Hand-over note: large-scale brushless servo

The customer supplies steering parts to builders of 1/5 scale trucks and crawlers, who bolt them into chassis they already make. He wants a sealed one-axis position servo, 1,500 a year.

**Performance at 16.8 V**
- Peak torque 11.8 N m (120 kg cm), which is a 40 kg pull on a 30 mm horn. Stalls are rare and last about two seconds.
- Speed 600 degrees a second.
- Holds 3.2 N m indefinitely in still air at 25 °C, with the outside below 80 °C.
- Travel 90 degrees each way. Linkages break if it ever goes more than 5 degrees past either end.
- It must know its angle at switch-on without moving.

**Supply and command**
- 12.6 to 16.8 V, 8 A at most, through an XT30 plug. Less torque at lower voltage is accepted.
- 1,520 microsecond pulse at 333 Hz, on a three-way servo plug at 2.54 mm pitch.

**Fit**
- It goes down into a chassis opening of 60.5 x 30.5 mm and hangs from four M4 bolts at 68 x 16 mm.
- The output axis is on the long centre line, 15.75 mm from the middle of the bolt pattern.
- Room: 48 mm below the mounting plate, 22 mm above it including the shaft, 85 mm along the plate.
- The lead leaves below the plate, at the output end, and must pass through the same opening.
- Horns have a 15-tooth bore for a 7.6 mm spline and are held by an M3 screw.
- Mass 240 g at most, lead included.

**Use and service**
- Mud, grit and puddles: IP67.
- Gears do get damaged. The builders want to change them in their own workshops with hand tools and no press, without opening the electronics.

The designer's answer:

**What the stall does to everything else**

The stall sizes almost every part. A pull of 40 kg on a 30 mm horn is 392 N, and 392 × 0.03 = 11.8 N m. So the shaft carries its torque and a side load together. The other hard limit is the opening: 60.5 x 30.5 mm. I make the case 59.5 x 29.5, which leaves 0.5 mm all round.

For the drive I take a bought brushless motor, 22 mm across and 24 long, wound for 1,700 rpm per volt. At 16.8 V it runs at 28,560 rpm. The output needs 600 degrees a second, or 100 rpm, and a reduction of about 260:1 gives it 110 before friction. A winding for 1,550 would give 602 degrees a second, and friction takes more than the 2 to spare. The motor gives 5.62 mN m per ampere. With four meshes at an estimated 79% overall, 11.8 N m takes 11.8 / (0.00562 × 259.5 × 0.79) = 10.2 A in the winding. The controller may give 12 A, which leaves something for stiff grease.

**Four meshes on three lines**

Could three meshes do it? With 2.35:1 at the output, the other two would need 10.5:1 each. Even at module 0.3, an 11-tooth pinion then wants a 116-tooth wheel, 35 mm across, and the opening is 30.5 wide. So there are four: 11:89, 15:60, 17:58 and 20:47, together 259.5:1.

Five axes in a row would need 15 + 15 + 15 + 16.75 = 61.75 mm between the first and last alone, which is longer than the opening. I fold the train instead. Gears 1 and 3 turn independently on one centre pin. Gear 2 sits directly over the motor, and I make it a hollow bell, so that a fixed hood can stand inside it. The hood covers the motor pinion and carries the bell's pin. That leaves three lines, at x = -16, -1 and 15.75 from the middle of the case.

Modules grow with torque: 0.3, 0.4, 0.4, 0.5. At the output the tooth force is 11.8 / 0.01175 = 1,004 N. Over a 4.1 mm face, with a form factor of 0.33, the root sees 1,004 / (4.1 × 0.5 × 0.33) = 1,480 MPa. The mesh before it carries 460 N (5.3 N m at 11.6 mm) on 2.2 mm, about 1,580 MPa. I put that at roughly two thirds of what case-hardened teeth stand once. It suits a rare stall and no more; at 3.2 N m the figures fall to about 430 MPa or less. The wheels and the larger pinions are therefore 16MnCr5, hobbed and case-hardened. The motor pinion is hardened 42CrMo4.

On gears 1 to 3 the wheel and pinion are separate, because a hob cannot run out against a larger wheel. The pinion's teeth are turned down to stubs, and these press into a broached serration in the wheel.

**Carrying the side loads**

On gear 3 the forces from both meshes push the same way: 1,004 + 460 = about 1,460 N on the centre pin. The pin is ground 100Cr6, 3.47 mm thick, and I estimate 610 to 670 MPa of bending, depending on how firmly its foot is held. Its upper end presses into the cover with about 930 N, some 340 MPa on the short contact, so that bush is tempered steel. The cover is thus part of the gearbox, and the servo must never be loaded without it.

The output shaft runs in an 8 x 12 x 3.5 ball bearing above and a bronze bush below. A ball bearing was my first thought for the lower place too, but the 7 x 14 size that would fit stands about 510 N, and a stall puts about 1,200 N there. The bush sees 1,200 / (9.97 × 3.5) = 34 MPa. It is bonded over a hollow aluminium boss on the deck. At the boss's root the nominal stress is 1,200 × 7.05 / 91 = 93 MPa; with the corner and the slot for gear 1, I allow for 190 MPa.

The upper bearing is the weak one. A stall against a horn puts about 900 N on a static rating of about 275 N. A larger bearing would need a wider or taller ridge round the shaft. Repeated stalls will mark the small one's races, so this stays open. A bronze bush in the same seat would see 900 / (8 × 3.5) = 32 MPa, less than the lower one, but its friction has to be worked out. The model has neither cure yet. At 3.2 N m the ball bearing sees about 245 N.

The spline is cut into the gear's own shaft. At its 6.1 mm root, with the M3 thread inside, torsion is about 280 MPa.

**Knowing the angle, and stopping**

A potentiometer on the output would give the angle at switch-on, but its track wears. I hang a magnet from the output gear, through the hollow boss, over an angle chip on a small board. The magnet ends 2.8 mm above that board and touches nothing. A hardened pin in the output gear swings in an arc in the cover and stops 3 degrees past each end.

**Case, heat and water**

At 1,500 a year, with bearing seats and gear axes in the same walls, I mill the three case parts from 6061-T6. Castings would need tooling, and then the same seats machined. The middle case holds the motor and deck, the top cover holds the ears and upper seats, and the bottom cover closes the electronics. All are black anodised; the seven grooves round the middle case are cut bright afterwards.

Holding 3.2 N m takes 2.8 A and makes an estimated 7.5 W. The outside is about 0.0142 m². At 12 W/m²K that is 44 K, so about 69 °C. Heat-sink paste joins motor and cradle, and a silicone pad joins the main board to the bottom cover.

A 0.8 mm cord seals each case joint inside the screws, squeezed by a fifth. An O-ring seals the shaft above its bearing. The lead leaves through a rubber grommet in the bottom cover, low down, so the servo tips into the opening lead first. Inside, the motor's nine wires and the sensor's four end in keyed plugs, with loops long enough to connect the board while it hangs under the case.

**Putting it together, and back again**

Gear 1 reaches under the hood, so it slides in sideways, and the centre pin then drops through it into a bronze bush. The motor comes up from below with its pinion on. The bell follows, then the shim on the centre pin. The output gear sits under gear 3's wheel while its bearing sits over that wheel, so these two go in as a pair. Boards, bottom cover, seals and top cover finish it. The controller then finds both stops gently and stores the middle.

For service, four screws free the top cover. The output gear, gears 1 to 3 and the centre pin then come out by hand.

**Check against the brief**

- Peak torque: 11.8 N m at 10.2 A by calculation; to be tested. Missed in the upper bearing, which is past its static rating and must first be changed for a bronze bush or a larger bearing. Two seconds put 10.2² × 0.71 × 2 = 148 J into the winding; its rise is still to be worked out.
- Speed: 28,560 / 259.5 gives 110 rpm, or 660 degrees a second before friction. At 600 the motor turns at 25,950 rpm and uses 25,950 / 1,700 = 15.3 V. The other 1.5 V can drive about 2 A through the winding's 0.71 ohm, which I expect to cover friction; to be tested.
- Holding 3.2 N m below 80 °C: about 69 °C estimated; to be tested.
- Travel: 90 degrees each way, stops at 93. The limit of 95 leaves 0.31 mm at the pin. A full stall against a stop puts about 240 MPa on the aluminium and may dent it. A run into it at speed can strike harder, so keeping within 95 isn't shown: that blow has to be worked out, and the slot given steel ends if the dent comes near 0.31 mm.
- Angle at switch-on: met, once the middle is stored.
- Supply: the controller limits the battery to 8 A; to be tested. Plugs: met, XT30 and three ways at 2.54 mm. Command pulse: to be tested with the controller.
- Opening, bolts, output axis: met, with a case of 59.5 x 29.5 mm, holes at 68 x 16 and the axis at 15.75.
- Room: met, with 42.8 mm below the plate, 19.2 above and 77 along it.
- Lead below the plate, at the output end: met. Tipping it through the opening depends on the plate's thickness; to be tested.
- Horn: 15 teeth, 7.6 mm and M3 are met. The grooves have full depth only over the top 3.1 mm, so the fit of the customer's horns is to be tested.
- Mass: 212 g calculated, against 240. Apart from the sockets, the boards' components aren't drawn, so the finished servo has to be weighed, lead included.
- IP67: to be tested.
- Gear change by hand: met for gears 1 to 3 and the output gear, supplied as pressed sets. Missed for the motor pinion, which is bonded to its shaft and comes out with the motor, from below. The fixed hood over it leaves no cheap cure, so I ask the customer: may a damaged motor pinion be replaced together with its motor, with the bottom cover and the main board off? If not, a hood that lifts off and a pinion that slips from its shaft have to be worked out; the model has neither.
- 1,500 a year: the processes suit it; not costed.

I hold back the release until the upper bearing and the stops are settled, until the servo reaches 600 degrees a second on the test stand, and until the customer has answered about the motor pinion.

design.py (build123d, millimetres) builds the pieces and their assembly, and ends with product, the parts list, where each made piece names the folder of its shop programs. Its other words: bodies: what moves as one, the first standing still; joins: how the copies of a body hold; joints: a tree, each at 0 in the pose drawn; couples: gears, screws, belts and cables; cables: drawn only; order: each copy with the way it comes from, and how far; show: about six seconds of the product at work; beside: lies by the product; yearly: how many are made in a year; spec: the ratings, loads, sizes and flows of such a product; drives: what moves each axis; tools: tool points with their payload; tolerances: datums, sizes and fits that matter, by piece. Part 1 of 2:

FILE: design.py
import math

from build123d import *


# Case. The three case parts are drawn at their heights in the closed servo.
LENGTH, WIDTH, HEIGHT, CORNER_R = 59.5, 29.5, 54.4, 1.5
SEAM_Z, DECK_Z = 7, 36.3
BREAK, LEAD_IN = 0.2, 0.3
GROOVES, GROOVE_D, GROOVE_PITCH, GROOVE_Z = 7, 1.5, 3.55, 32.2
SCREW_X, SCREW_Y = 27.25, 12.25
CASE_SCREWS = [(sx * SCREW_X, sy * SCREW_Y) for sx in (-1, 1) for sy in (-1, 1)]
M2, M2_CLEAR, M2_CORE, M25, M25_CLEAR, M25_CORE, M3, M3_CORE = 2, 2.2, 1.6, 2.5, 2.7, 2.05, 3, 2.5
THREAD_DEPTH, CORE_DEPTH = 6.2, 7.8
RELIEF, RELIEF_R, RELIEF_Z = 5, 2.2, 1.7
HEAD_SEAT_D, HEAD_SEAT_Z = 4, 2.1

# Lips that locate the covers, and their seals
LIP_L, LIP_W, LIP_CUT, LIP_R, LIP_WALL, LIP_Z = 56.6, 26.6, 5.2, 4.2, 0.8, 38.6
CORD, STRETCH = 0.8, 0.1
LIP_PLAY, REBATE_W, REBATE_H = 0.05, 0.64, 1.1  # the covers squeeze the seals by a fifth
SPIGOT_Z, FLOOR_CUT = 5, 5.7

# Axes, and the gears as (module, teeth, profile shift)
MOTOR_PINION, WHEEL_1 = (0.3, 11, 0.4), (0.3, 89, -0.4)
PINION_1, BELL_RIM = (0.4, 15, 0.5), (0.4, 60, -0.5)
PINION_2, WHEEL_3 = (0.4, 17, 0.3), (0.4, 58, -0.3)
PINION_3, OUTPUT_WHEEL = (0.5, 20, 0.4), (0.5, 47, -0.4)
PRESSURE_ANGLE, BACKLASH = 20, 0.02  # backlash of each gear
OUTPUT_X = 15.75
CENTRE_X = OUTPUT_X - PINION_3[0] * (PINION_3[1] + OUTPUT_WHEEL[1]) / 2
BELL_X = CENTRE_X - PINION_2[0] * (PINION_2[1] + WHEEL_3[1]) / 2
MOTOR_X = CENTRE_X - MOTOR_PINION[0] * (MOTOR_PINION[1] + WHEEL_1[1]) / 2
TRAVEL, OVERTRAVEL, OUTPUT_ANGLE = 90, 3, -32  # each way from the middle; the output stands at OUTPUT_ANGLE

# Gear stack: each gear is drawn with its underside at z = 0, but gear 3's pinion upside down, and stands at its _Z
RUN, PRESS, RING_PRESS = 0.03, 0.02, 0.005  # fits, on the diameter
TURNED_PRESS = 0.03  # of the flanged bushes and the magnet holder, whose seats are turned and not ground
SHIM_T, SHIM_D, END_FLOAT = 0.2, 6, 0.1  # the shims' thickness is chosen to set the gears' end float
GEAR_1_Z, WHEEL_1_T, PINION_1_H, STUB_1_D = 38.8, 1.1, 3.7, 6.6
BELL_Z, RIM_T, DRUM_D, DRUM_H = 40.1, 1.7, 16.4, 6.1
DRUM_BORE, DRUM_ROOF = 14, 1.5
PINION_2_Z, PINION_2_H, STUB_2_D, STUB_2_H = 44.6, 4.7, 7.1, 1.6
PINION_3_Z, PINION_3_H, STUB_3_D = GEAR_1_Z + PINION_1_H + SHIM_T, 6.9, 10.8
WHEEL_3_Z, WHEEL_3_T, RECESS_D, RECESS_H = 47.1, 2.4, 19.8, 0.3
STUB_GRIP = 0.4  # a wheel's serration reaches so far into the stub teeth
MOTOR_PINION_Z, MOTOR_PINION_H, SHAFT_FLAT, COMPOUND = 37.3, 3, 0.8, 0.03  # on the shaft's flat, held by retaining compound
BELL_BORE = 3  # the smallest bore that can be ground, so the pins are thicker inside the gears than at their ends
CENTRE_BORE = 3.5  # gear 3 bends the centre pin with 1460 N at stall, which is 610 MPa
PIN_TOP_Z, CENTRE_END_D, BELL_END_D = 51.1, 2.5, 2
PIN_FOOT_D, PIN_FOOT_L = 2.5, 3  # the bell pin's pressed foot
STOP_PIN_D, STOP_PIN_L, STOP_PIN_Z, STOP_R = 2.5, 10, 39.7, 9

# Output gear, from the underside of its hub
OUTPUT_Z, HUB_D, HUB_H = 41.3, 16, 1.5
OUTPUT_T, COLLAR_D, COLLAR_TOP, JOURNAL_TOP, OUTPUT_H = 4.1, 9.2, 9.3, 14.3, 20.7
SPLINE_TEETH, SPLINE_D, SPLINE_ROOT, SPLINE_ANGLE, SPLINE_CHAMFER = 15, 7.6, 6.1, 76, 0.5  # 15-tooth horn spline of 1/5 scale servos
RUN_OUT_Z, RUN_OUT_R, COLLAR_FILLET = 17.6, 6, 0.5
HORN_THREAD, HORN_CORE = 7, 9  # for the horn's M3 screw
BEARING_W = 3.5
UPPER_BORE, UPPER_D, UPPER_INNER, UPPER_OUTER = 8, 12, 9.2, 10.8  # MR128ZZ, and where its rings end
JOURNAL_D = UPPER_BORE + RING_PRESS  # k5
HUB_BORE, HUB_DEPTH = 10, 4.1  # it runs on a bronze bush
STEM_D, STEM_L, STEM_HOLE = 3, 4, 5
SHAFT_CORD = 1.2

# Deck
HOOD_D, HOOD_Z = 10, PINION_2_Z - SHIM_T
SLOT_Z, SLOT_H, SLOT_CLEAR = 38.6, 1.5, 0.25  # gear 1 reaches under the hood and the output boss
PIN_BOSS_D, FLANGE_T, REAM_STOCK, REAM_PAST, DRILL_PAST = 8, 0.4, 0.2, 0.2, 0.7
DECK_BUSH_D, DECK_BUSH_L, DECK_FLANGE_D = 5.5, 3.7, 7  # the centre pin slips into it and stands on the floor of its hole
PIN_BOSS_Z = GEAR_1_Z - FLANGE_T
PIN_FLOOR_Z = PIN_BOSS_Z - DECK_BUSH_L - DRILL_PAST
OUTPUT_BOSS_D, OUTPUT_BUSH_BORE, HUB_CLEAR = 10, 8, 0.3
OUTPUT_BUSH_Z, OUTPUT_BUSH_L = OUTPUT_Z - HUB_CLEAR, HUB_DEPTH + HUB_CLEAR  # the output gear rests on the top of its bush
BOSS_D, BOSS_Z = OUTPUT_BUSH_BORE - COMPOUND, OUTPUT_Z + HUB_DEPTH - HUB_CLEAR
BOSS_BORE = 5.1  # the magnet passes through, so the output gear lifts out with it

# Under the deck
CEILING_Z, PARTS_Z, BAY_X, BAY_R, MAGNET_ROOM_L = 33, 9, -3.5, 3.4, 20
MOTOR_D, MOTOR_L, MOTOR_PLAY, MOTOR_SHAFT, MOTOR_BOSS_D, MOTOR_BOSS_H = 22, 24, 0.1, 2, 5, 1.5
MOTOR_SCREW_Y, MOTOR_THREAD, MOTOR_HEAD_D, MOTOR_HEAD_Z = 8, 3.5, 4.2, 34.6
MOTOR_SCREWS = [(MOTOR_X, side * MOTOR_SCREW_Y) for side in (-1, 1)]
PILOT_Z, PINION_ROOM_Z = 35.5, 40.6
WIRE_GAP_L, WIRE_GAP_W, WIRE_GAP_Z = 16, 14, 18  # the motor's wires leave its side through this gap in the cradle
ROTOR_D, ROTOR_L, AIR_GAP, END_BELL = 10, 15, 0.4, 4
HOLDER_Z, SHANK_D, MAGNET_D, MAGNET_T, GLUE = 27.3, 4.8, 4, 2, 0.05
BOARD_T, BOARD_INSET, POST_R, POST_FILLET = 1.6, 0.3, 2.8, 2.1
BOARD_SCREWS = [(-6.5, side * 10.3) for side in (-1, 1)]
SENSOR_Z, SENSOR_L, SENSOR_W, SENSOR_SCREW_Y, SENSOR_THREAD, SENSOR_CORE = 24.5, 10, 23.6, 8.8, 5.2, 6.8
SENSOR_SCREWS = [(OUTPUT_X, side * SENSOR_SCREW_Y) for side in (-1, 1)]
FLOOR_Z, LEDGE_Z, LEDGE_W = 1.4, 3, 0.7
PAD_L, PAD_W, PAD_T, PAD_R, PAD_X, PAD_Z, PAD_PLAY = 20, 14, 3, 3, -11.5, 1.1, 0.2  # the board squeezes it to 2.3

# Connectors on the main board, as (ways, pitch, length, width, the socket's height, the mated height), and their places
PHASE_CONNECTOR, PHASE_AT = (3, 3.5, 11.5, 5.2, 9, 15), (9.4, 0)  # MR30, along y
HALL_CONNECTOR, HALL_AT = (6, 1, 8, 2.9, 4.25, 6.3), (7.6, 9.4)  # JST SH
SENSOR_CONNECTOR, SENSOR_AT = (4, 1, 6, 2.9, 4.25, 6.3), (8.9, -9.4)  # JST SH
PHASE_HOLES, PHASE_HOLE_D = [(PHASE_AT[0], k * PHASE_CONNECTOR[1]) for k in (1, 0, -1)], 1.9
SHROUD, SOCKET_FLOOR, KEY_CUT = 0.5, 1.3, 0.8

# Wires inside; each lies in a loop, so that the main board hangs clear of the case while it is plugged in
PHASE_WIRE, FINE_WIRE, FINE_PITCH = 1.6, 0.8, 0.85
PHASE_EXIT_Z, PHASE_EXIT_PITCH, PHASE_RISE_X, PHASE_LOOP_Z = 11, 2, -0.2, 26
HALL_EXIT_Y, HALL_EXIT_Z, HALL_RISE_X, HALL_LOOP_Z = 5.5, 10, 1.3, 23  # of the lowest wire
SENSOR_RISE_Y, SENSOR_LOOP_Z = -7.2, 13.2
SENSOR_HOLES = [(3.8, y) for y in (-2.25, -0.75, 0.75, 2.25)]  # solder holes of the sensor board, about its chip

# Lead: it leaves under the main board, through a notch in the bottom cover, low enough to drop first into a chassis opening of 60.5 x 30.5
NOTCH_W, NOTCH_L, NOTCH_Z, NOTCH_R = 11, 5.5, 0.8, 2.1
GROMMET_SQUEEZE, GROMMET_R = 0.25, 0.8  # the wires slip through it; notch and case then squeeze it shut on them
GROMMET_FLANGE, GROMMET_LIP, GROMMET_EAR_Z = 13.4, 1.2, 4.6
GROMMET_OUT, SLEEVE_ROOT, SLEEVE_TIP = 5, (11.4, 4), (10.4, 3)
GROMMET_WALL = (LENGTH - LIP_L) / 2 + LEDGE_W
BOARD_END = LENGTH / 2 - GROMMET_WALL - GROMMET_LIP - BOARD_INSET
POWER_WIRE, SIGNAL_WIRE, LEAD_Z, LEAD_TURN_X, LEAD_TURN_Y = 1.8, 1.3, 2.45, 35, 7.6
POWER_WAYS, SIGNAL_WAYS = (-3.5, -1.1), (1.6, 3.6)  # across the grommet
POWER_HOLES, SIGNAL_HOLES = [(21, -4.4), (21, -1)], [(20.4, 1.8), (23.6, 3.2)]  # solder holes of the main board
XT30, XT30_PITCH, SERVO_PLUG, SERVO_PITCH = (13.7, 10.2, 5.2), 5, (14.5, 7.9, 2.7), 2.54  # XT30 plug and three-way servo plug
SIGNAL_PLUG_AT, POWER_PLUG_AT = (-4, 20.5), (3, 30.5)

# Top cover
COVER_AT = (40, 51)
GEAR_CLEAR, LOW_ROOM_Z, MID_ROOM_Z, ROOF_Z = 0.3, 42.3, 47.3, 50.1
BLOCK_Z, HUMP_Z, TURRET_Z, TURRET_D, COVER_WALL, NOSE_R, SPINE_R = 48.8, 51.6, 56.2, 13, 1.4, 7, (4.5, 7.5)
EAR_Z, EAR_T, EAR_L, EAR_R = 42.8, 4, 77, 3
MOUNT_X, MOUNT_Y, MOUNT_D, MOUNT_GAP = 34, 8, 4.5, 3.2  # chassis bolts M4 at 68 x 16
STOP_SLOT_W, SEAL_BORE, SEAL_ROOM, SHAFT_HOLE = 3.2, 10, 1.45, 8.3
BUSH_L, CENTRE_BUSH_D, CENTRE_FLANGE_D, BELL_BUSH_D, BELL_FLANGE_D = 2.8, 7, 8.5, 4.5, 6
PIN_LEAD = 0.1  # it adds to the chamfer of the pin
UPPER_BEARING_Z = OUTPUT_Z + COLLAR_TOP
SHOULDER_Z = UPPER_BEARING_Z + BEARING_W + END_FLOAT  # the cover's screws don't load the bearings
BELL_FLANGE_T = ROOF_Z - PINION_2_Z - PINION_2_H - END_FLOAT

UP = (Align.CENTER, Align.CENTER, Align.MIN)


def level(z):
    return Plane.XY.offset(z)


def tip_d(gear):
    module, teeth, shift = gear
    return module * (teeth + 2 + 2 * shift)


def root_d(gear):
    module, teeth, shift = gear
    return module * (teeth - 2.5 + 2 * shift)


def polar(r, degrees):
    return r * math.cos(math.radians(degrees)), r * math.sin(math.radians(degrees))


def half_tooth(gear, r, thinner=BACKLASH):
    """Half the angle that an involute tooth takes up at radius r."""
    module, teeth, shift = gear
    a, pitch_d = math.radians(PRESSURE_ANGLE), module * teeth
    thick = module * (math.pi / 2 + 2 * shift * math.tan(a)) - thinner
    b = math.acos(min(1, pitch_d / 2 * math.cos(a) / r))
    return math.degrees(thick / pitch_d + (math.tan(a) - a) - (math.tan(b) - b))


def toothed(gear, inner_d=None, outer_d=None, thinner=BACKLASH):
    """A gear's outline between two diameters, with a tooth on +x."""
    low, high = (inner_d or root_d(gear)) / 2, (outer_d or tip_d(gear)) / 2
    flank = [(r, half_tooth(gear, r, thinner)) for r in (low, (low + high) / 2, high)]
    step = 360 / gear[1]
    with BuildSketch() as outline:
        with BuildLine():
            for k in range(gear[1]):
                rising = [polar(r, k * step - a) for r, a in flank]
                falling = [polar(r, k * step + a) for r, a in reversed(flank)]
                ThreePointArc(*rising)
                ThreePointArc(rising[-1], polar(high, k * step), falling[0])
                ThreePointArc(*falling)
                ThreePointArc(falling[-1], polar(low, (k + 0.5) * step), polar(low, (k + 1) * step - flank[0][1]))
        make_face()
    return outline.sketch


def serration(pinion, stub_d):
    """The broached hole of a wheel: it keys into the pinion's stub teeth and presses on their tips only."""
    return toothed(pinion, stub_d - 2 * STUB_GRIP, stub_d - PRESS)


def half_section(*corners):
    """Half the section of a round piece, from (diameter, z) corners."""
    with BuildSketch(Plane.XZ) as section:
        Polygon(*[(d / 2, z) for d, z in corners], align=None)
    return section.sketch


def lip_outline(grow=0.0, cut=LIP_CUT):
    """The outside of the lips: a rectangle with its corners cut off, clear of the screws."""
    with BuildSketch() as outline:
        Rectangle(LIP_L + 2 * grow, LIP_W + 2 * grow)
        chamfer(outline.vertices(), cut + grow * (2 - math.sqrt(2)))
        fillet(outline.vertices(), LIP_R + grow)
    return outline.sketch


def case_outline():
    with BuildSketch() as outline:
        RectangleRounded(LENGTH, WIDTH, CORNER_R)
    return outline.sketch


def corner_reliefs():
    """Room for the screw heads at the four corners."""
    with BuildSketch() as reliefs:
        with GridLocations(LENGTH, WIDTH, 2, 2):
            RectangleRounded(2 * RELIEF, 2 * RELIEF, RELIEF_R)
    return reliefs.sketch


def less_posts(room, places, radius):
    """A room without the screw posts that stand out from its long walls."""
    with BuildSketch() as rest:
        add(room)
        for x, y in places:
            with Locations((x, y + math.copysign(WIDTH / 2, y))):
                SlotCenterToCenter(WIDTH, 2 * POST_R, rotation=90, mode=Mode.SUBTRACT)
            wall = math.copysign(LIP_W / 2 - LIP_WALL, y)
            fillet([v for v in rest.vertices() if abs(v.Y - wall) < 0.01 and abs(abs(v.X - x) - POST_R) < 0.01], radius)
    return rest.sketch


def parts_room():
    """Head room over the main board."""
    return less_posts(lip_outline(-LIP_WALL), BOARD_SCREWS, POST_FILLET)


def bay():
    """The deep room beside the motor, for the capacitor, the wires and the sensor."""
    with BuildSketch() as room:
        add(lip_outline(-LIP_WALL))
        with Locations((BAY_X, 0)):
            Rectangle(LENGTH, WIDTH, align=(Align.MIN, Align.CENTER), mode=Mode.INTERSECT)
        fillet(room.vertices().group_by(Axis.X)[0], BAY_R)
    return room.sketch


def magnet_room():
    """The top of the bay: it narrows between the two shelves that carry the sensor board."""
    with BuildSketch() as room:
        add(bay())
        with Locations((OUTPUT_X - POST_R, 0)):
            Rectangle(LENGTH, WIDTH, align=(Align.MAX, Align.CENTER), mode=Mode.INTERSECT)
        fillet(room.vertices().group_by(Axis.X)[-1], BAY_R)
        with Locations((OUTPUT_X, 0)):
            RectangleRounded(MAGNET_ROOM_L, 2 * (SENSOR_SCREW_Y - POST_R), BAY_R)
    return room.sketch


def wire_gap():
    """It opens the foot of the motor's cradle to the bay."""
    with BuildSketch() as gap:
        with Locations((MOTOR_X + MOTOR_D / 2, 0)):
            RectangleRounded(WIRE_GAP_L, WIRE_GAP_W, BAY_R)
    return gap.sketch


def lead_in(d, z, way, size=LEAD_IN):
    """The chamfer at the mouth of a bore that runs from z; way is 1 upward and -1 downward."""
    return revolve(half_section((0, z), (d + 2 * size, z), (d, z + way * size), (0, z + way * size)), Axis.Z, mode=Mode.PRIVATE)


def tapped(places, z, way, d, core_d, depth=THREAD_DEPTH, core_depth=CORE_DEPTH):
    """Blind tapped holes from the face at z; way is 1 upward and -1 downward."""
    point = core_d / 2 * math.tan(math.radians(20))
    corners = [(0, 0), (d, 0), (d, depth), (core_d, depth), (core_d, core_depth - point), (0, core_depth)]
    hole = revolve(half_section(*[(dia, z + way * deep) for dia, deep in corners]), Axis.Z, mode=Mode.PRIVATE)
    return [Pos(x, y) * hole for x, y in places]


def make_middle_case():
    with BuildPart() as case:
        with BuildSketch(level(SEAM_Z)):
            add(case_outline())
        extrude(amount=DECK_Z - SEAM_Z)
        chamfer(case.edges().group_by(Axis.Z)[-1], BREAK)
        # Cooling grooves, cut bright after anodising
        with BuildSketch(Plane.YZ) as bead:
            with Locations((-WIDTH / 2, 0)):
                Circle(GROOVE_D / 2)
        groove = sweep(bead.sketch, case_outline().wire(), mode=Mode.PRIVATE)
        with Locations([(0, 0, GROOVE_Z - k * GROOVE_PITCH) for k in range(GROOVES)]):
            add(groove, mode=Mode.SUBTRACT)
    with BuildPart() as middle:
        add(case.part)
        # Lips
        with BuildSketch(level(DECK_Z)):
            add(lip_outline())
            add(lip_outline(-LIP_WALL), mode=Mode.SUBTRACT)
        extrude(amount=LIP_Z - DECK_Z)
        with BuildSketch(level(SPIGOT_Z)):
            add(lip_outline())
        extrude(amount=SEAM_Z - SPIGOT_Z)
        chamfer([*middle.faces().sort_by(Axis.Z)[0].outer_wire().edges(), *middle.faces().sort_by(Axis.Z)[-1].outer_wire().edges()], BREAK)
        # Hood, pin boss and output boss
        with Locations((BELL_X, 0, DECK_Z)):
            Cylinder(HOOD_D / 2, HOOD_Z - DECK_Z, align=UP)
        with Locations((CENTRE_X, 0, DECK_Z)):
            Cylinder(PIN_BOSS_D / 2, PIN_BOSS_Z - DECK_Z, align=UP)
        with Locations((OUTPUT_X, 0, DECK_Z)):
            Cylinder(OUTPUT_BOSS_D / 2, OUTPUT_BUSH_Z - DECK_Z, align=UP)
            Cylinder(BOSS_D / 2, BOSS_Z - DECK_Z, align=UP)
        chamfer(middle.edges().group_by(Axis.Z)[-1], LEAD_IN)
        with Locations((CENTRE_X, 0, SLOT_Z)):
            Box(tip_d(WHEEL_1) + 2 * SLOT_CLEAR, WIDTH, SLOT_H, align=UP, mode=Mode.SUBTRACT)
        # Rooms under the deck
        for room, low, high in ((parts_room(), SPIGOT_Z, PARTS_Z), (bay(), PARTS_Z, SENSOR_Z), (wire_gap(), PARTS_Z, WIRE_GAP_Z), (magnet_room(), SENSOR_Z, CEILING_Z)):
            with BuildSketch(level(low)):
                add(room)
            extrude(amount=high - low, mode=Mode.SUBTRACT)
        with Locations((MOTOR_X, 0, PARTS_Z)):
            Cylinder((MOTOR_D + MOTOR_PLAY) / 2, CEILING_Z - PARTS_Z, align=UP, mode=Mode.SUBTRACT)
            Cylinder(MOTOR_BOSS_D / 2, PILOT_Z - PARTS_Z, align=UP, mode=Mode.SUBTRACT)
            Cylinder((MOTOR_BOSS_D - REAM_STOCK) / 2, PINION_ROOM_Z - PARTS_Z, align=UP, mode=Mode.SUBTRACT)
        # Seats of the pins and the bush, and the way of the magnet holder
        with Locations((BELL_X, 0, HOOD_Z)):
            CounterSinkHole(PIN_FOOT_D / 2, PIN_FOOT_D / 2 + PIN_LEAD, HOOD_Z - PINION_ROOM_Z, 90)
        with Locations((CENTRE_X, 0, PIN_BOSS_Z)):
            CounterSinkHole(DECK_BUSH_D / 2, DECK_BUSH_D / 2 + LEAD_IN, DECK_BUSH_L + REAM_PAST, 90)
            Hole((DECK_BUSH_D - REAM_STOCK) / 2, PIN_BOSS_Z - PIN_FLOOR_Z)
        with Locations((OUTPUT_X, 0, BOSS_Z)):
            Hole(BOSS_BORE / 2, BOSS_Z - CEILING_Z)
        # Screw holes
        with Locations([(x, y, DECK_Z) for x, y in MOTOR_SCREWS]):
            CounterBoreHole(M2_CLEAR / 2, MOTOR_HEAD_D / 2, DECK_Z - MOTOR_HEAD_Z, DECK_Z - CEILING_Z)
        add(tapped(CASE_SCREWS, DECK_Z, -1, M2, M2_CORE), mode=Mode.SUBTRACT)
        mouth = lead_in(M2, DECK_Z, -1, BREAK)
        with Locations(CASE_SCREWS):
            add(mouth, mode=Mode.SUBTRACT)
        add(tapped(CASE_SCREWS, SEAM_Z, 1, M2, M2_CORE), mode=Mode.SUBTRACT)
        add(tapped(BOARD_SCREWS, SPIGOT_Z, 1, M2, M2_CORE), mode=Mode.SUBTRACT)
        add(tapped(SENSOR_SCREWS, SENSOR_Z, 1, M25, M25_CORE, SENSOR_THREAD, SENSOR_CORE), mode=Mode.SUBTRACT)
    return middle.part


def floor_room():
    """Under the main board, clear of the corner reliefs."""
    return lip_outline(-LEDGE_W, FLOOR_CUT)


def pad_seat():
    with BuildSketch() as seat:
        with Locations((PAD_X, 0)):
            RectangleRounded(PAD_L + 2 * PAD_PLAY, PAD_W + 2 * PAD_PLAY, PAD_R + PAD_PLAY)
    return seat.sketch


def lead_notch():
    """The grommet's seat. It also keys the cover: turned round, the plain end wall stands on the grommet."""
    with BuildSketch() as notch:
        with Locations((LENGTH / 2, 0)):
            RectangleRounded(2 * NOTCH_L, NOTCH_W, NOTCH_R)
    return notch.sketch


def make_bottom_cover():
    with BuildPart() as cover:
        with BuildSketch():
            add(case_outline())
        extrude(amount=SEAM_Z)
        chamfer([*cover.edges().group_by(Axis.Z)[0], *cover.edges().group_by(Axis.Z)[-1]], BREAK)
        with BuildSketch():
            add(corner_reliefs())
        extrude(amount=RELIEF_Z, mode=Mode.SUBTRACT)
        for room, z in ((lip_outline(REBATE_W), SEAM_Z - REBATE_H), (lip_outline(LIP_PLAY), LEDGE_Z), (floor_room(), FLOOR_Z)):
            with BuildSketch(level(z)):
                add(room)
            extrude(amount=SEAM_Z - z, mode=Mode.SUBTRACT)
        chamfer(cover.faces().sort_by(Axis.Z)[-1].inner_wires()[0].edges(), BREAK)  # lead-in of the seal
        with BuildSketch(level(PAD_Z)):
            add(pad_seat())
        extrude(amount=FLOOR_Z - PAD_Z, mode=Mode.SUBTRACT)
        with BuildSketch(level(NOTCH_Z)):
            add(lead_notch())
        extrude(amount=SEAM_Z - NOTCH_Z, mode=Mode.SUBTRACT)
        with Locations(CASE_SCREWS):
            Cylinder(HEAD_SEAT_D / 2, HEAD_SEAT_Z, align=UP, mode=Mode.SUBTRACT)
            Cylinder(M2_CLEAR / 2, SEAM_Z, align=UP, mode=Mode.SUBTRACT)
    return cover.part


def belt(*rounds):
    """The outline that a belt takes round circles (x, radius) on the centre line, given from left to right."""
    with BuildSketch() as outline:
        for x, r in rounds:
            with Locations((x, 0)):
                Circle(r)
        for (x0, r0), (x1, r1) in zip(rounds, rounds[1:]):
            u, v = polar(1, math.degrees(math.acos((r0 - r1) / (x1 - x0))))
            Polygon((x0 + r0 * u, -r0 * v), (x1 + r1 * u, -r1 * v), (x1 + r1 * u, r1 * v), (x0 + r0 * u, r0 * v), align=None)
    return outline.sketch


def low_room():
    """Round the lip, gear 1 and the bell's rim."""
    with BuildSketch() as room:
        add(lip_outline(LIP_PLAY))
        with Locations((CENTRE_X, 0)):
            Circle(tip_d(WHEEL_1) / 2 + SLOT_CLEAR)
    return room.sketch


def mid_room():
    """Round the drum and the output gear."""
    r = tip_d(OUTPUT_WHEEL) / 2 + GEAR_CLEAR
    return belt((BELL_X, DRUM_D / 2 + 1), (CENTRE_X, r), (OUTPUT_X, r))


def high_room():
    """Round gear 3, the bell's pinion and the output shaft."""
    with BuildSketch() as room:
        add(belt((BELL_X, NOSE_R - COVER_WALL), (CENTRE_X, tip_d(WHEEL_3) / 2 + GEAR_CLEAR)))
        with Locations((OUTPUT_X, 0)):
            Circle(UPPER_D / 2 + 2 * LEAD_IN)
    return room.sketch


def stop_slot():
    """The arc in which the stop pin swings; its ends are the hard stops."""
    sweep_angle = TRAVEL + OVERTRAVEL - math.degrees((STOP_SLOT_W - STOP_PIN_D) / 2 / STOP_R)
    with BuildSketch() as slot:
        SlotArc(Edge.make_circle(STOP_R, Plane((OUTPUT_X, 0, 0)), -sweep_angle, sweep_angle), STOP_SLOT_W)
    return slot.sketch


def hump():
    return belt((BELL_X, NOSE_R), (CENTRE_X, tip_d(WHEEL_3) / 2 + GEAR_CLEAR + COVER_WALL), (OUTPUT_X, STOP_R + STOP_SLOT_W / 2 + COVER_WALL))


def spine():
    return belt(*zip((BELL_X, OUTPUT_X), SPINE_R))


def ear_outline():
    with BuildSketch() as plate:
        RectangleRounded(EAR_L, WIDTH, EAR_R)
    return plate.sketch


def bolt_gaps():
    """Each bolt hole is open to the end of its ear."""
    with BuildSketch() as gaps:
        with GridLocations(EAR_L, 2 * MOUNT_Y, 2, 2):
            SlotCenterToCenter(EAR_L - 2 * MOUNT_X, MOUNT_GAP)
    return gaps.sketch


def make_top_cover():
    with BuildPart() as cover:
        with BuildSketch(level(DECK_Z)):
            add(case_outline())
        extrude(amount=BLOCK_Z - DECK_Z)
        chamfer(cover.edges().group_by(Axis.Z)[-1], LEAD_IN)
        with BuildSketch(level(EAR_Z + EAR_T)):
            add(corner_reliefs())
        extrude(amount=BLOCK_Z - EAR_Z - EAR_T, mode=Mode.SUBTRACT)
        with BuildSketch(level(EAR_Z)):
            add(ear_outline())
            add(bolt_gaps(), mode=Mode.SUBTRACT)
            with GridLocations(2 * MOUNT_X, 2 * MOUNT_Y, 2, 2):
                Circle(MOUNT_D / 2, mode=Mode.SUBTRACT)
        extrude(amount=EAR_T)
        for outline, top in ((hump(), HUMP_Z), (spine(), HEIGHT)):
            with BuildSketch(level(BLOCK_Z)):
                add(outline)
            extrude(amount=top - BLOCK_Z)
            chamfer(cover.edges().group_by(Axis.Z)[-1], LEAD_IN)
        with Locations((OUTPUT_X, 0, HEIGHT)):
            Cylinder(TURRET_D / 2, TURRET_Z - HEIGHT, align=UP)
        chamfer(cover.edges().group_by(Axis.Z)[-1], LEAD_IN)
        # Rooms for the seal, the gears and the stop pin
        for room, top in ((lip_outline(REBATE_W), DECK_Z + REBATE_H), (low_room(), LOW_ROOM_Z), (mid_room(), MID_ROOM_Z), (high_room(), ROOF_Z), (stop_slot(), ROOF_Z)):
            with BuildSketch(level(DECK_Z)):
                add(room)
            extrude(amount=top - DECK_Z, mode=Mode.SUBTRACT)
        chamfer(cover.faces().sort_by(Axis.Z)[0].inner_wires()[0].edges(), BREAK)  # lead-in of the seal
        # Seats of the bearing, the shaft seal and the bushes
        for bore, mouth, top in ((UPPER_D, ROOF_Z, SHOULDER_Z), (SEAL_BORE, SHOULDER_Z, SHOULDER_Z + SEAL_ROOM)):
            with Locations((OUTPUT_X, 0, mouth)):
                Cone(bore / 2 + LEAD_IN, bore / 2, LEAD_IN, align=UP, mode=Mode.SUBTRACT)
                Cylinder(bore / 2, top - mouth, align=UP, mode=Mode.SUBTRACT)
        with Locations((OUTPUT_X, 0, ROOF_Z)):
            Cylinder(SHAFT_HOLE / 2, TURRET_Z - ROOF_Z, align=UP, mode=Mode.SUBTRACT)
        for x, bore in ((CENTRE_X, CENTRE_BUSH_D), (BELL_X, BELL_BUSH_D)):
            with Locations((x, 0, ROOF_Z)):
                Cone(bore / 2 + BREAK, bore / 2, BREAK, align=UP, mode=Mode.SUBTRACT)
                Cylinder(bore / 2, BUSH_L + REAM_PAST, align=UP, mode=Mode.SUBTRACT)
                Cylinder((bore - REAM_STOCK) / 2, BUSH_L + DRILL_PAST, align=UP, mode=Mode.SUBTRACT)
        with Locations([(x, y, DECK_Z) for x, y in CASE_SCREWS]):
            Cylinder(M2_CLEAR / 2, BLOCK_Z - DECK_Z, align=UP, mode=Mode.SUBTRACT)
    return cover.part


def gear_blank(*corners, gear):
    """A turned blank from (diameter, z) corners, with its teeth cut."""
    with BuildPart() as blank:
        revolve(half_section(*corners), Axis.Z)
        extrude(toothed(gear), amount=max(z for _, z in corners), mode=Mode.INTERSECT)
    return blank.part


def rim(d, low, high, edge=BREAK):
    """Corners of a round rim from low to high, chamfered at both ends."""
    return [(d - 2 * edge, low), (d, low + edge), (d, high - edge), (d - 2 * edge, high)]


def flatted_hole():
    """Fits the motor's shaft where it has its flat."""
    with BuildSketch() as section:
        Circle((MOTOR_SHAFT + COMPOUND) / 2)
        with Locations((SHAFT_FLAT + COMPOUND / 2, 0)):
            Rectangle(MOTOR_SHAFT, MOTOR_SHAFT, align=(Align.MIN, Align.CENTER), mode=Mode.SUBTRACT)
    return section.sketch


def make_motor_pinion():
    with BuildPart() as pinion:
        add(gear_blank((0, 0), *rim(tip_d(MOTOR_PINION), 0, MOTOR_PINION_H), (0, MOTOR_PINION_H), gear=MOTOR_PINION))
        extrude(flatted_hole(), amount=MOTOR_PINION_H, mode=Mode.SUBTRACT)
    return pinion.part


def stub_pinion(gear, height, stub_d, stub_h, bore, foot_lead, head_lead):
    """A pinion whose teeth are turned down to stubs at its foot, for the wheel. The chamfers of its bore lead the pin in and hold grease."""
    tip = tip_d(gear)
    return gear_blank(
        (bore, foot_lead), (bore + 2 * foot_lead, 0), (stub_d - 2 * BREAK, 0), (stub_d, BREAK), (stub_d, stub_h), (tip, stub_h),
        (tip, height - BREAK), (tip - 2 * BREAK, height), (bore + 2 * head_lead, height), (bore, height - head_lead), gear=gear)


STUB_3_H = PINION_3_Z + PINION_3_H - WHEEL_3_Z
PINIONS = {
    "gear 1": (PINION_1, PINION_1_H, STUB_1_D, WHEEL_1_T, CENTRE_BORE, LEAD_IN, LEAD_IN),
    "bell": (PINION_2, PINION_2_H, STUB_2_D, STUB_2_H, BELL_BORE, LEAD_IN, PIN_LEAD),
    "gear 3": (PINION_3, PINION_3_H, STUB_3_D, STUB_3_H, CENTRE_BORE, PIN_LEAD, LEAD_IN),
}


def make_gear_1_pinion():
    return stub_pinion(*PINIONS["gear 1"])


def make_bell_pinion():
    return stub_pinion(*PINIONS["bell"])


def make_gear_3_pinion():
    return stub_pinion(*PINIONS["gear 3"])


def make_gear_1_wheel():
    with BuildPart() as wheel:
        add(gear_blank((0, 0), *rim(tip_d(WHEEL_1), 0, WHEEL_1_T, BREAK / 2), (0, WHEEL_1_T), gear=WHEEL_1))
        extrude(serration(PINION_1, STUB_1_D), amount=WHEEL_1_T, mode=Mode.SUBTRACT)
        add(lead_in(STUB_1_D - 2 * STUB_GRIP, WHEEL_1_T, -1), mode=Mode.SUBTRACT)
    return wheel.part


def make_bell():
    with BuildPart() as bell:
        add(gear_blank((0, 0), *rim(tip_d(BELL_RIM), 0, RIM_T), (DRUM_D, RIM_T), (DRUM_D, DRUM_H - BREAK), (DRUM_D - 2 * BREAK, DRUM_H), (0, DRUM_H), gear=BELL_RIM))
        Cylinder(DRUM_BORE / 2, DRUM_H - DRUM_ROOF, align=UP, mode=Mode.SUBTRACT)
        extrude(serration(PINION_2, STUB_2_D), amount=DRUM_H, mode=Mode.SUBTRACT)
        add(lead_in(STUB_2_D - 2 * STUB_GRIP, DRUM_H, -1), mode=Mode.SUBTRACT)
    return bell.part


def make_gear_3_wheel():
    with BuildPart() as wheel:
        floor = WHEEL_3_T - RECESS_H
        add(gear_blank((0, 0), *rim(tip_d(WHEEL_3), 0, WHEEL_3_T), (RECESS_D, WHEEL_3_T), (RECESS_D - 2 * RECESS_H, floor), (0, floor), gear=WHEEL_3))
        extrude(serration(PINION_3, STUB_3_D), amount=WHEEL_3_T, mode=Mode.SUBTRACT)
        add(lead_in(STUB_3_D - 2 * STUB_GRIP, 0, 1), mode=Mode.SUBTRACT)
    return wheel.part


def spline_groove():
    """One vee groove of the spline, on +x, with the curve in which it runs out."""
    with BuildPart() as groove:
        with BuildSketch(level(RUN_OUT_Z)) as vee:
            with Locations((SPLINE_ROOT / 2, 0)):
                Polygon((0, 0), polar(1.6, -SPLINE_ANGLE / 2), polar(1.6, SPLINE_ANGLE / 2), align=None)
        extrude(amount=OUTPUT_H - RUN_OUT_Z + 1)
        revolve(vee.sketch, Axis((SPLINE_ROOT / 2 + RUN_OUT_R, 0, RUN_OUT_Z), (0, -1, 0)), 36)
    return groove.part


def make_output_gear():
    with BuildPart() as gear:
        wheel_top = HUB_H + OUTPUT_T
        add(gear_blank(
            (0, 0), (HUB_D - 2 * BREAK, 0), (HUB_D, BREAK), (HUB_D, HUB_H), *rim(tip_d(OUTPUT_WHEEL), HUB_H, wheel_top),
            (COLLAR_D, wheel_top), (COLLAR_D, COLLAR_TOP), (JOURNAL_D, COLLAR_TOP), (JOURNAL_D, JOURNAL_TOP), (SPLINE_D, RUN_OUT_Z),
            (SPLINE_D, OUTPUT_H - SPLINE_CHAMFER), (SPLINE_D - 2 * SPLINE_CHAMFER, OUTPUT_H), (0, OUTPUT_H), gear=OUTPUT_WHEEL))
        fillet(gear.edges().filter_by(GeomType.CIRCLE).filter_by_position(Axis.Z, wheel_top - 0.01, wheel_top + 0.01).sort_by(SortBy.RADIUS)[0], COLLAR_FILLET)
        groove = spline_groove()
        with PolarLocations(0, SPLINE_TEETH):
            add(groove, mode=Mode.SUBTRACT)
        # The bore that runs on the output bush, and the seat of the magnet holder
        revolve(half_section(
            (0, 0), (HUB_BORE + 2 * LEAD_IN, 0), (HUB_BORE, LEAD_IN), (HUB_BORE, HUB_DEPTH), (STEM_D + 2 * LEAD_IN, HUB_DEPTH),
            (STEM_D, HUB_DEPTH + LEAD_IN), (STEM_D, HUB_DEPTH + STEM_HOLE), (0, HUB_DEPTH + STEM_HOLE)), Axis.Z, mode=Mode.SUBTRACT)
        with Locations((STOP_R, 0)):
            Cylinder((STOP_PIN_D + GLUE) / 2, wheel_top, align=UP, mode=Mode.SUBTRACT)
        add(tapped([(0, 0)], OUTPUT_H, -1, M3, M3_CORE, HORN_THREAD, HORN_CORE), mode=Mode.SUBTRACT)
        with Locations((0, 0, OUTPUT_H)):
            CounterSinkHole(M3 / 2, M3 / 2 + BREAK, 1, 90)
    return gear.part


def bush(bore, lead, seat_d, length, flange_d, flange_t):
    """A flanged bush: the flange stands on z = 0, and the body is pressed in below."""
    with BuildPart() as part:
        body = seat_d + TURNED_PRESS
        revolve(half_section(
            (bore, -length), (body - 2 * LEAD_IN, -length), (body, LEAD_IN - length), (body, 0), (flange_d, 0), (flange_d, flange_t),
            (bore + 2 * lead, flange_t), (bore, flange_t - lead)), Axis.Z)
    return part.part


BUSHES = {
    "deck": (CENTRE_BORE, LEAD_IN, DECK_BUSH_D, DECK_BUSH_L, DECK_FLANGE_D, FLANGE_T),
    "centre": (CENTRE_END_D, PIN_LEAD, CENTRE_BUSH_D, BUSH_L, CENTRE_FLANGE_D, FLANGE_T),
    "bell": (BELL_END_D, PIN_LEAD, BELL_BUSH_D, BUSH_L, BELL_FLANGE_D, BELL_FLANGE_T),
}


def make_deck_bush():
    return bush(*BUSHES["deck"])


def make_centre_bush():
    return bush(*BUSHES["centre"])


def make_bell_bush():
    return bush(*BUSHES["bell"])


def make_output_bush():
    """Bonded over the deck's boss, so that it keeps its size; the output gear's ground bore runs on its outside."""
    with BuildPart() as sleeve:
        bore, outside = OUTPUT_BUSH_BORE, HUB_BORE - RUN
        revolve(half_section((bore, LEAD_IN), (bore + 2 * LEAD_IN, 0), (outside, 0), (outside, OUTPUT_BUSH_L - LEAD_IN), (outside - 2 * LEAD_IN, OUTPUT_BUSH_L), (bore, OUTPUT_BUSH_L)), Axis.Z)
    return sleeve.part


def pin_head(bore, end_d, gear_top, top):
    """Corners of a pin's upper end: a cone leads the gears on, and the end enters a bush of the top cover."""
    body, end = bore - RUN, end_d - RUN
    return [(body, gear_top - (body - end) / 2), (end, gear_top), (end, top - BREAK), (end - 2 * BREAK, top)]


CENTRE_PIN_HEAD = pin_head(CENTRE_BORE, CENTRE_END_D, PINION_3_Z + PINION_3_H - PIN_FLOOR_Z, PIN_TOP_Z - PIN_FLOOR_Z)
BELL_PIN_HEAD = pin_head(BELL_BORE, BELL_END_D, PINION_2_Z + PINION_2_H - HOOD_Z, PIN_TOP_Z - HOOD_Z)


def make_centre_pin():
    """It is drawn out by hand to free gear 1; in the closed servo the cover's bush stands over its cone."""
    with BuildPart() as pin:
        body = CENTRE_BORE - RUN
        revolve(half_section((0, 0), (body - 2 * LEAD_IN, 0), (body, LEAD_IN), *CENTRE_PIN_HEAD, (0, PIN_TOP_Z - PIN_FLOOR_Z)), Axis.Z)
    return pin.part


def make_bell_pin():
    """Its foot is pressed into the hood up to the shoulder at z = 0."""
    with BuildPart() as pin:
        foot = PIN_FOOT_D + PRESS
        revolve(half_section(
            (0, -PIN_FOOT_L), (foot - 2 * LEAD_IN, -PIN_FOOT_L), (foot, LEAD_IN - PIN_FOOT_L), (foot, 0), (BELL_BORE - RUN, 0), *BELL_PIN_HEAD, (0, PIN_TOP_Z - HOOD_Z)), Axis.Z)
    return pin.part


SHANK_TOP = OUTPUT_Z + HUB_DEPTH - HOLDER_Z


def make_magnet_holder():
    with BuildPart() as holder:
        stem, top = STEM_D + TURNED_PRESS, SHANK_TOP + STEM_L
        revolve(half_section((0, 0), (SHANK_D - BREAK, 0), (SHANK_D, BREAK / 2), (SHANK_D, SHANK_TOP), (stem, SHANK_TOP), (stem, top - LEAD_IN), (stem - 2 * LEAD_IN, top), (0, top)), Axis.Z)
        Cylinder((MAGNET_D + GLUE) / 2, MAGNET_T, align=UP, mode=Mode.SUBTRACT)
    return holder.part


def make_main_board():
    with BuildPart() as board:
        with BuildSketch():
            add(lip_outline(-BOARD_INSET, FLOOR_CUT))
            with Locations((BOARD_END, 0)):
                Rectangle(LENGTH, WIDTH, align=(Align.MIN, Align.CENTER), mode=Mode.SUBTRACT)  # room for the grommet
            with Locations(BOARD_SCREWS):
                Circle(M2_CLEAR / 2, mode=Mode.SUBTRACT)
            with Locations(PHASE_HOLES):
                Circle(PHASE_HOLE_D / 2, mode=Mode.SUBTRACT)
        extrude(amount=BOARD_T)
    return board.part


def make_sensor_board():
    with BuildPart() as board:
        with BuildSketch():
            RectangleRounded(SENSOR_L, SENSOR_W, BAY_R)
            with Locations((0, -SENSOR_SCREW_Y), (0, SENSOR_SCREW_Y)):
                Circle(M25_CLEAR / 2, mode=Mode.SUBTRACT)
        extrude(amount=BOARD_T)
    return board.part


def make_thermal_pad():
    with BuildPart() as pad:
        with BuildSketch():
            RectangleRounded(PAD_L, PAD_W, PAD_R)
        extrude(amount=PAD_T)
    return pad.part


def make_grommet():
    """The case's end face is x = 0, and heights are the servo's. The neck fills the notch; its stepped top goes on with the cover's rebate, round the case seal."""
    low, top, inner = NOTCH_Z - GROMMET_SQUEEZE, SEAM_Z + GROMMET_SQUEEZE, -GROMMET_WALL - GROMMET_LIP
    spigot, rebate = (LIP_L - LENGTH) / 2, (LIP_L - LENGTH) / 2 + REBATE_W
    with BuildPart() as grommet:
        # Neck
        with BuildSketch(Plane.XZ):
            Polygon((inner, low), (0, low), (0, top), (rebate, top), (rebate, SEAM_Z - REBATE_H), (spigot, SEAM_Z - REBATE_H),
                    (spigot, SPIGOT_Z + GROMMET_SQUEEZE), (inner, SPIGOT_Z + GROMMET_SQUEEZE), align=None)
        extrude(amount=NOTCH_W / 2 + GROMMET_SQUEEZE, both=True)
        fillet(grommet.edges().filter_by(Axis.X).group_by(Axis.Z)[0], GROMMET_R)
        # Ears behind the wall, flange before it, and the sleeve
        with BuildSketch(Plane.YZ.offset(inner)):
            with Locations((0, FLOOR_Z)):
                RectangleRounded(GROMMET_FLANGE, GROMMET_EAR_Z - FLOOR_Z, GROMMET_R, align=(Align.CENTER, Align.MIN))
        extrude(amount=GROMMET_LIP)
        with BuildSketch(Plane.YZ):
            with Locations((0, BREAK)):
                RectangleRounded(GROMMET_FLANGE, top - BREAK, GROMMET_R, align=(Align.CENTER, Align.MIN))
        extrude(amount=GROMMET_LIP)
        for x, size in ((GROMMET_LIP, SLEEVE_ROOT), (GROMMET_OUT, SLEEVE_TIP)):
            with BuildSketch(Plane.YZ.offset(x)):
                with Locations((0, LEAD_Z)):
                    RectangleRounded(*size, GROMMET_R)
        loft()
        with BuildSketch(Plane.YZ.offset(inner)):
            for ways, d in ((POWER_WAYS, POWER_WIRE), (SIGNAL_WAYS, SIGNAL_WIRE)):
                with Locations([(y, LEAD_Z) for y in ways]):
                    Circle(d / 2)
        extrude(amount=GROMMET_OUT - inner, mode=Mode.SUBTRACT)
    return grommet.part


# Bought parts


def make_motor_stator():
    """Can, winding, bearings, Hall sensors and thermistor; the front face is z = 0."""
    with BuildPart() as stator:
        bore, room = MOTOR_SHAFT + 0.1, ROTOR_D + 2 * AIR_GAP
        revolve(half_section(
            (bore, -MOTOR_L), *rim(MOTOR_D, -MOTOR_L, 0, LEAD_IN), (MOTOR_BOSS_D - PRESS, 0), (MOTOR_BOSS_D - PRESS, MOTOR_BOSS_H - LEAD_IN), (MOTOR_BOSS_D - 2 * LEAD_IN, MOTOR_BOSS_H),
            (bore, MOTOR_BOSS_H), (bore, -END_BELL), (room, -END_BELL), (room, END_BELL - MOTOR_L), (bore, END_BELL - MOTOR_L)), Axis.Z)
        with Locations((0, -MOTOR_SCREW_Y), (0, MOTOR_SCREW_Y)):
            Hole(M2 / 2, MOTOR_THREAD)
    return stator.part


def make_motor_rotor():
    with BuildPart() as rotor:
        shaft, low, seat = MOTOR_SHAFT, -(MOTOR_L + ROTOR_L) / 2, MOTOR_PINION_Z - CEILING_Z
        revolve(half_section(
            (0, -MOTOR_L), (shaft, -MOTOR_L), (shaft, low), (ROTOR_D, low), (ROTOR_D, low + ROTOR_L), (shaft, low + ROTOR_L),
            (shaft, seat + MOTOR_PINION_H - BREAK / 2), (shaft - BREAK, seat + MOTOR_PINION_H), (0, seat + MOTOR_PINION_H)), Axis.Z)
        with Locations((SHAFT_FLAT, 0, seat)):
            Box(shaft, shaft, MOTOR_PINION_H, align=(Align.MIN, Align.CENTER, Align.MIN), mode=Mode.SUBTRACT)
    return rotor.part


def inner_ring(bore, inner):
    with BuildPart() as ring:
        revolve(half_section((bore, 0), (inner, 0), (inner, BEARING_W), (bore, BEARING_W)), Axis.Z)
    return ring.part


def outer_ring(inner, outer, d):
    """With its balls, cage and shields, which lie a little below the faces."""
    with BuildPart() as ring:
        gap = inner + 0.1
        revolve(half_section((gap, BREAK), (outer, BREAK), (outer, 0), *rim(d, 0, BEARING_W), (outer, BEARING_W), (outer, BEARING_W - BREAK), (gap, BEARING_W - BREAK)), Axis.Z)
    return ring.part


def make_stop_pin():
    with BuildPart() as pin:
        Cylinder(STOP_PIN_D / 2, STOP_PIN_L, align=UP)
        chamfer(pin.edges().filter_by(GeomType.CIRCLE), BREAK)
    return pin.part


def shim(bore):
    with BuildPart() as washer:
        Cylinder(SHIM_D / 2, SHIM_T, align=UP)
        Hole(bore / 2 + RUN)
    return washer.part


def make_magnet():
    with BuildPart() as magnet:
        Cylinder(MAGNET_D / 2, MAGNET_T, align=UP)
        chamfer(magnet.edges().filter_by(GeomType.CIRCLE), BREAK)
    return magnet.part


def make_shaft_seal():
    with BuildPart() as ring:
        Torus((UPPER_BORE + SHAFT_CORD) / 2 - STRETCH, SHAFT_CORD / 2)
    return ring.part


def make_case_seal():
    """An O-ring, as it lies stretched round a lip."""
    with BuildPart() as ring:
        with BuildSketch(Plane.YZ):
            with Locations((STRETCH - (LIP_W + CORD) / 2, 0)):
                Circle(CORD / 2)
        sweep(path=lip_outline(CORD / 2 - STRETCH).wire())
    return ring.part


def cap_screw(d, length):
    """ISO 4762."""
    head_d, key = {M2: (3.8, 1.5), M25: (4.5, 2)}[d]
    with BuildPart() as screw:
        revolve(half_section((0, -length), (0.76 * d, -length), (d, 0.12 * d - length), (d, 0), (head_d, 0), (head_d, 0.9 * d), (head_d - 0.15 * d, d), (0, d)), Axis.Z)
        with BuildSketch(level(d)):
            RegularPolygon(key / 2, 6, major_radius=False)
        extrude(amount=-0.55 * d, mode=Mode.SUBTRACT)
    return screw.part


def pan_screw(length):
    """ISO 7045, M2."""
    with BuildPart() as screw:
        Cylinder(2, 1.6, align=UP)
        fillet(screw.edges().group_by(Axis.Z)[-1], 0.8)
        with BuildSketch(level(1.6)):
            Rectangle(2.2, 0.5)
            Rectangle(0.5, 2.2)
        extrude(amount=-1, mode=Mode.SUBTRACT)
        revolve(half_section((0, -length), (0.76 * M2, -length), (M2, 0.12 * M2 - length), (M2, 0), (0, 0)), Axis.Z)
    return screw.part


def make_power_plug():
    """XT30, keyed by two cut corners; the wires enter at x = 0, and the mouth looks to -x."""
    length, width, height = XT30
    with BuildPart() as plug:
        with BuildSketch(Plane.YZ) as section:
            Rectangle(width, height, align=(Align.CENTER, Align.MIN))
            chamfer(section.vertices().group_by(Axis.X)[0], 1.5)
        extrude(amount=-length)
        with BuildSketch(Plane.YZ.offset(-length)):
            offset(section.sketch_local, -0.6, kind=Kind.INTERSECTION)
            with Locations((-XT30_PITCH / 2, height / 2), (XT30_PITCH / 2, height / 2)):
                Circle(1, mode=Mode.SUBTRACT)
        extrude(amount=length / 2, mode=Mode.SUBTRACT)
    return plug.part


def make_signal_plug():
    """Three-way servo plug, keyed by two bevels; its middle way is left empty."""
    length, width, height = SERVO_PLUG
    with BuildPart() as plug:
        with BuildSketch(Plane.YZ) as section:
            Rectangle(width, height, align=(Align.CENTER, Align.MIN))
            chamfer(section.vertices().group_by(Axis.Y)[-1], 0.6)
        extrude(amount=-length)
        with BuildSketch(Plane.YZ.offset(-length)):
            with Locations([(k * SERVO_PITCH, height / 2) for k in (-1, 0, 1)]):
                Rectangle(1, 1)
        extrude(amount=length / 2, mode=Mode.SUBTRACT)
    return plug.part


def keyed(length, width):
    """A connector's section, keyed by two cut corners."""
    with BuildSketch() as section:
        Rectangle(length, width)
        chamfer(section.vertices().group_by(Axis.Y)[-1], KEY_CUT)
    return section.sketch


def socket(ways, pitch, length, width, height, mated):
    """It stands on its board at z = 0, with its ways along x."""
    with BuildPart() as body:
        Box(length, width, height, align=UP)
        with BuildSketch(level(SOCKET_FLOOR)):
            add(keyed(length - 2 * SHROUD, width - 2 * SHROUD))
        extrude(amount=height, mode=Mode.SUBTRACT)
    return body.part

def plug(ways, pitch, length, width, height, mated):
    """As it sits in its socket, with a grip above it."""
    with BuildPart() as body:
        with BuildSketch(level(SOCKET_FLOOR)):
            add(keyed(length - 2 * SHROUD + PRESS, width - 2 * SHROUD + PRESS))
        extrude(amount=height - SOCKET_FLOOR)
        chamfer(body.edges().group_by(Axis.Z)[0], LEAD_IN)
        with Locations((0, 0, height)):
            Box(length, width, mated - height, align=UP)
    return body.part


def in_mesh(angle, gear, mate, toward):
    """The angle at which mate, lying in the direction toward, meshes with a gear that stands at angle."""
    return toward + 180 - (180 - (toward - angle) * gear[1]) / mate[1]


GEAR_3_ANGLE = in_mesh(OUTPUT_ANGLE, OUTPUT_WHEEL, PINION_3, 180)
BELL_ANGLE = in_mesh(GEAR_3_ANGLE, WHEEL_3, PINION_2, 180)
GEAR_1_ANGLE = in_mesh(BELL_ANGLE, BELL_RIM, PINION_1, 0)
ROTOR_ANGLE = in_mesh(GEAR_1_ANGLE, WHEEL_1, MOTOR_PINION, 180)


def at(x, z, angle=0.0, y=0.0):
    return Location((x, y, z), (0, 0, angle))


if __name__ == "__main__":
    over = Location((0, 0, 0), (180, 0, 0))
    cover_place = Location((*COVER_AT, -DECK_Z))
    phase_place, hall_place, sensor_place = at(PHASE_AT[0], SPIGOT_Z, 90, PHASE_AT[1]), Location((*HALL_AT, SPIGOT_Z)), Location((*SENSOR_AT, SPIGOT_Z))
    case_seal = make_case_seal()
    bottom_screw, top_screw, sensor_screw, motor_screw, board_screw = cap_screw(M2, 10), cap_screw(M2, 16), cap_screw(M25, 6), pan_screw(4), pan_screw(6)
    assembly = Compound(children=[
        Location() * make_middle_case(),  # Middle case-1
        Location() * make_bottom_cover(),  # Bottom cover-1
        *[at(x, HEAD_SEAT_Z, y=y) * over * bottom_screw for x, y in CASE_SCREWS],  # Bottom screw
        at(0, DECK_Z + CORD / 2) * case_seal,  # Case seal-1
        at(0, SEAM_Z - CORD / 2) * case_seal,  # Case seal-2
        at(CENTRE_X, PIN_BOSS_Z) * make_deck_bush(),  # Deck bush-1
        at(OUTPUT_X, OUTPUT_BUSH_Z) * make_output_bush(),  # Output bush-1
        at(CENTRE_X, PIN_FLOOR_Z) * make_centre_pin(),  # Centre pin-1
        at(BELL_X, HOOD_Z) * make_bell_pin(),  # Bell pin-1
        at(CENTRE_X, PINION_3_Z - SHIM_T) * shim(CENTRE_BORE),  # Centre shim-1
        at(BELL_X, HOOD_Z) * shim(BELL_BORE),  # Shim-1
        at(MOTOR_X, CEILING_Z) * make_motor_stator(),  # Motor stator-1
        at(MOTOR_X, CEILING_Z, ROTOR_ANGLE) * make_motor_rotor(),  # Motor rotor-1
        *[at(x, MOTOR_HEAD_Z, y=y) * motor_screw for x, y in MOTOR_SCREWS],  # Motor screw
        at(MOTOR_X, MOTOR_PINION_Z, ROTOR_ANGLE) * make_motor_pinion(),  # Motor pinion-1
        at(CENTRE_X, GEAR_1_Z, GEAR_1_ANGLE) * make_gear_1_wheel(),  # Gear 1 wheel-1
        at(CENTRE_X, GEAR_1_Z, GEAR_1_ANGLE) * make_gear_1_pinion(),  # Gear 1 pinion-1
        at(BELL_X, BELL_Z, BELL_ANGLE) * make_bell(),  # Bell gear-1
        at(BELL_X, PINION_2_Z, BELL_ANGLE) * make_bell_pinion(),  # Bell pinion-1
        at(CENTRE_X, WHEEL_3_Z, GEAR_3_ANGLE) * make_gear_3_wheel(),  # Gear 3 wheel-1
        at(CENTRE_X, PINION_3_Z + PINION_3_H, GEAR_3_ANGLE) * over * make_gear_3_pinion(),  # Gear 3 pinion-1
        at(OUTPUT_X, OUTPUT_Z, OUTPUT_ANGLE) * make_output_gear(),  # Output gear-1
        at(OUTPUT_X, STOP_PIN_Z, OUTPUT_ANGLE) * at(STOP_R, 0) * make_stop_pin(),  # Stop pin-1
        at(OUTPUT_X, UPPER_BEARING_Z) * inner_ring(UPPER_BORE, UPPER_INNER),  # Upper bearing inner ring-1
        at(OUTPUT_X, UPPER_BEARING_Z) * outer_ring(UPPER_INNER, UPPER_OUTER, UPPER_D),  # Upper bearing outer ring-1
        at(OUTPUT_X, UPPER_BEARING_Z + BEARING_W + SHAFT_CORD / 2) * make_shaft_seal(),  # Shaft seal-1
        at(OUTPUT_X, HOLDER_Z) * make_magnet_holder(),  # Magnet holder-1
        at(OUTPUT_X, HOLDER_Z) * make_magnet(),  # Magnet-1
        at(OUTPUT_X, SENSOR_Z - BOARD_T) * make_sensor_board(),  # Sensor board-1
        *[at(x, SENSOR_Z - BOARD_T, y=y) * over * sensor_screw for x, y in SENSOR_SCREWS],  # Sensor screw
        at(0, SPIGOT_Z - BOARD_T) * make_main_board(),  # Main board-1
        *[at(x, SPIGOT_Z - BOARD_T, y=y) * over * board_screw for x, y in BOARD_SCREWS],  # Board screw
        phase_place * socket(*PHASE_CONNECTOR),  # Phase socket-1
        phase_place * plug(*PHASE_CONNECTOR),  # Phase plug-1
        hall_place * socket(*HALL_CONNECTOR),  # Hall socket-1
        hall_place * plug(*HALL_CONNECTOR),  # Hall plug-1
        sensor_place * socket(*SENSOR_CONNECTOR),  # Sensor socket-1
        sensor_place * plug(*SENSOR_CONNECTOR),  # Sensor plug-1
        at(PAD_X, PAD_Z) * make_thermal_pad(),  # Thermal pad-1
        at(LENGTH / 2, 0) * make_grommet(),  # Grommet-1
        Location(POWER_PLUG_AT) * make_power_plug(),  # Power plug-1
        Location(SIGNAL_PLUG_AT) * make_signal_plug(),  # Signal plug-1
        cover_place * make_top_cover(),  # Top cover-1
        cover_place * at(CENTRE_X, ROOF_Z) * over * make_centre_bush(),  # Centre bush-1
        cover_place * at(BELL_X, ROOF_Z) * over * make_bell_bush(),  # Bell bush-1
        *[cover_place * at(x, DECK_Z + 16, y=y) * top_screw for x, y in CASE_SCREWS],  # Top screw
    ])


def made(folder, material, finish):
    return {"folder": folder, "material": material, "finish": finish}


def threads(places, z, way, d, pitch, depth):
    return [{"male": False, "d": d, "pitch": pitch, "from": [x, y, z], "to": [x, y, z + way * depth]} for x, y in places]


def pressed_seat(bore, z):
    """The tolerance of a turned seat, which keeps it tight in an H7 bore."""
    return {"features": [{"at": [(bore + TURNED_PRESS) / 2, 0, z], "size": "js7"}]}


def held_apart(datums, face, within, *more):
    """The tolerance of a face's height over the first datum."""
    return {"datums": [list(point) for point in datums], "features": [{"at": list(face), "place": within}, *more]}


def copies(name, count):
    return [f"{name}-{k + 1}" for k in range(count)]


def hinge(name, x, z, **more):
    return {"name": name, "type": "hinge", "on": "frame", "moves": name, "at": [x, 0, z], "axis": [0, 0, 1], **more}


def mesh(follows, drive, pinion, wheel, between):
    return {"follows": follows, "drive": drive, "ratio": -wheel[1] / pinion[1], "between": between}


def wire(d, colour, *points):
    return {"d": d, "finish": f"{colour} plastic", "through": [["frame", list(point), list(way)] for point, way in points]}


def u_turn(a, b, way):
    """Points of a half circle from a to b, which sets out along way."""
    across, out = Vector(b) - Vector(a), Vector(way)
    return [(a, way), (tuple(Vector(a) + across / 2 + out * across.length / 2), tuple(across.normalized())), (b, tuple(-out))]


def way_of(connector, k):
    """How far way k lies from the middle of a connector."""
    return (k - (connector[0] - 1) / 2) * connector[1]


def motor_wire(d, colour, y, z, rise_x, loop_z, end):
    """Out of the motor's side, up in the bay, and over into its plug."""
    x = MOTOR_X + math.sqrt(MOTOR_D**2 / 4 - y**2)
    return wire(d, colour, ((x, y, z), RIGHT), ((rise_x, y, z + rise_x - x), UPWARD), *u_turn((rise_x, y, loop_z), (*end[:2], loop_z), UPWARD), (end, DOWN))


def phase_wire(k, colour):
    end = (*PHASE_HOLES[k], SPIGOT_Z + PHASE_CONNECTOR[-1])
    return motor_wire(PHASE_WIRE, colour, (1 - k) * PHASE_EXIT_PITCH, PHASE_EXIT_Z, PHASE_RISE_X, PHASE_LOOP_Z, end)
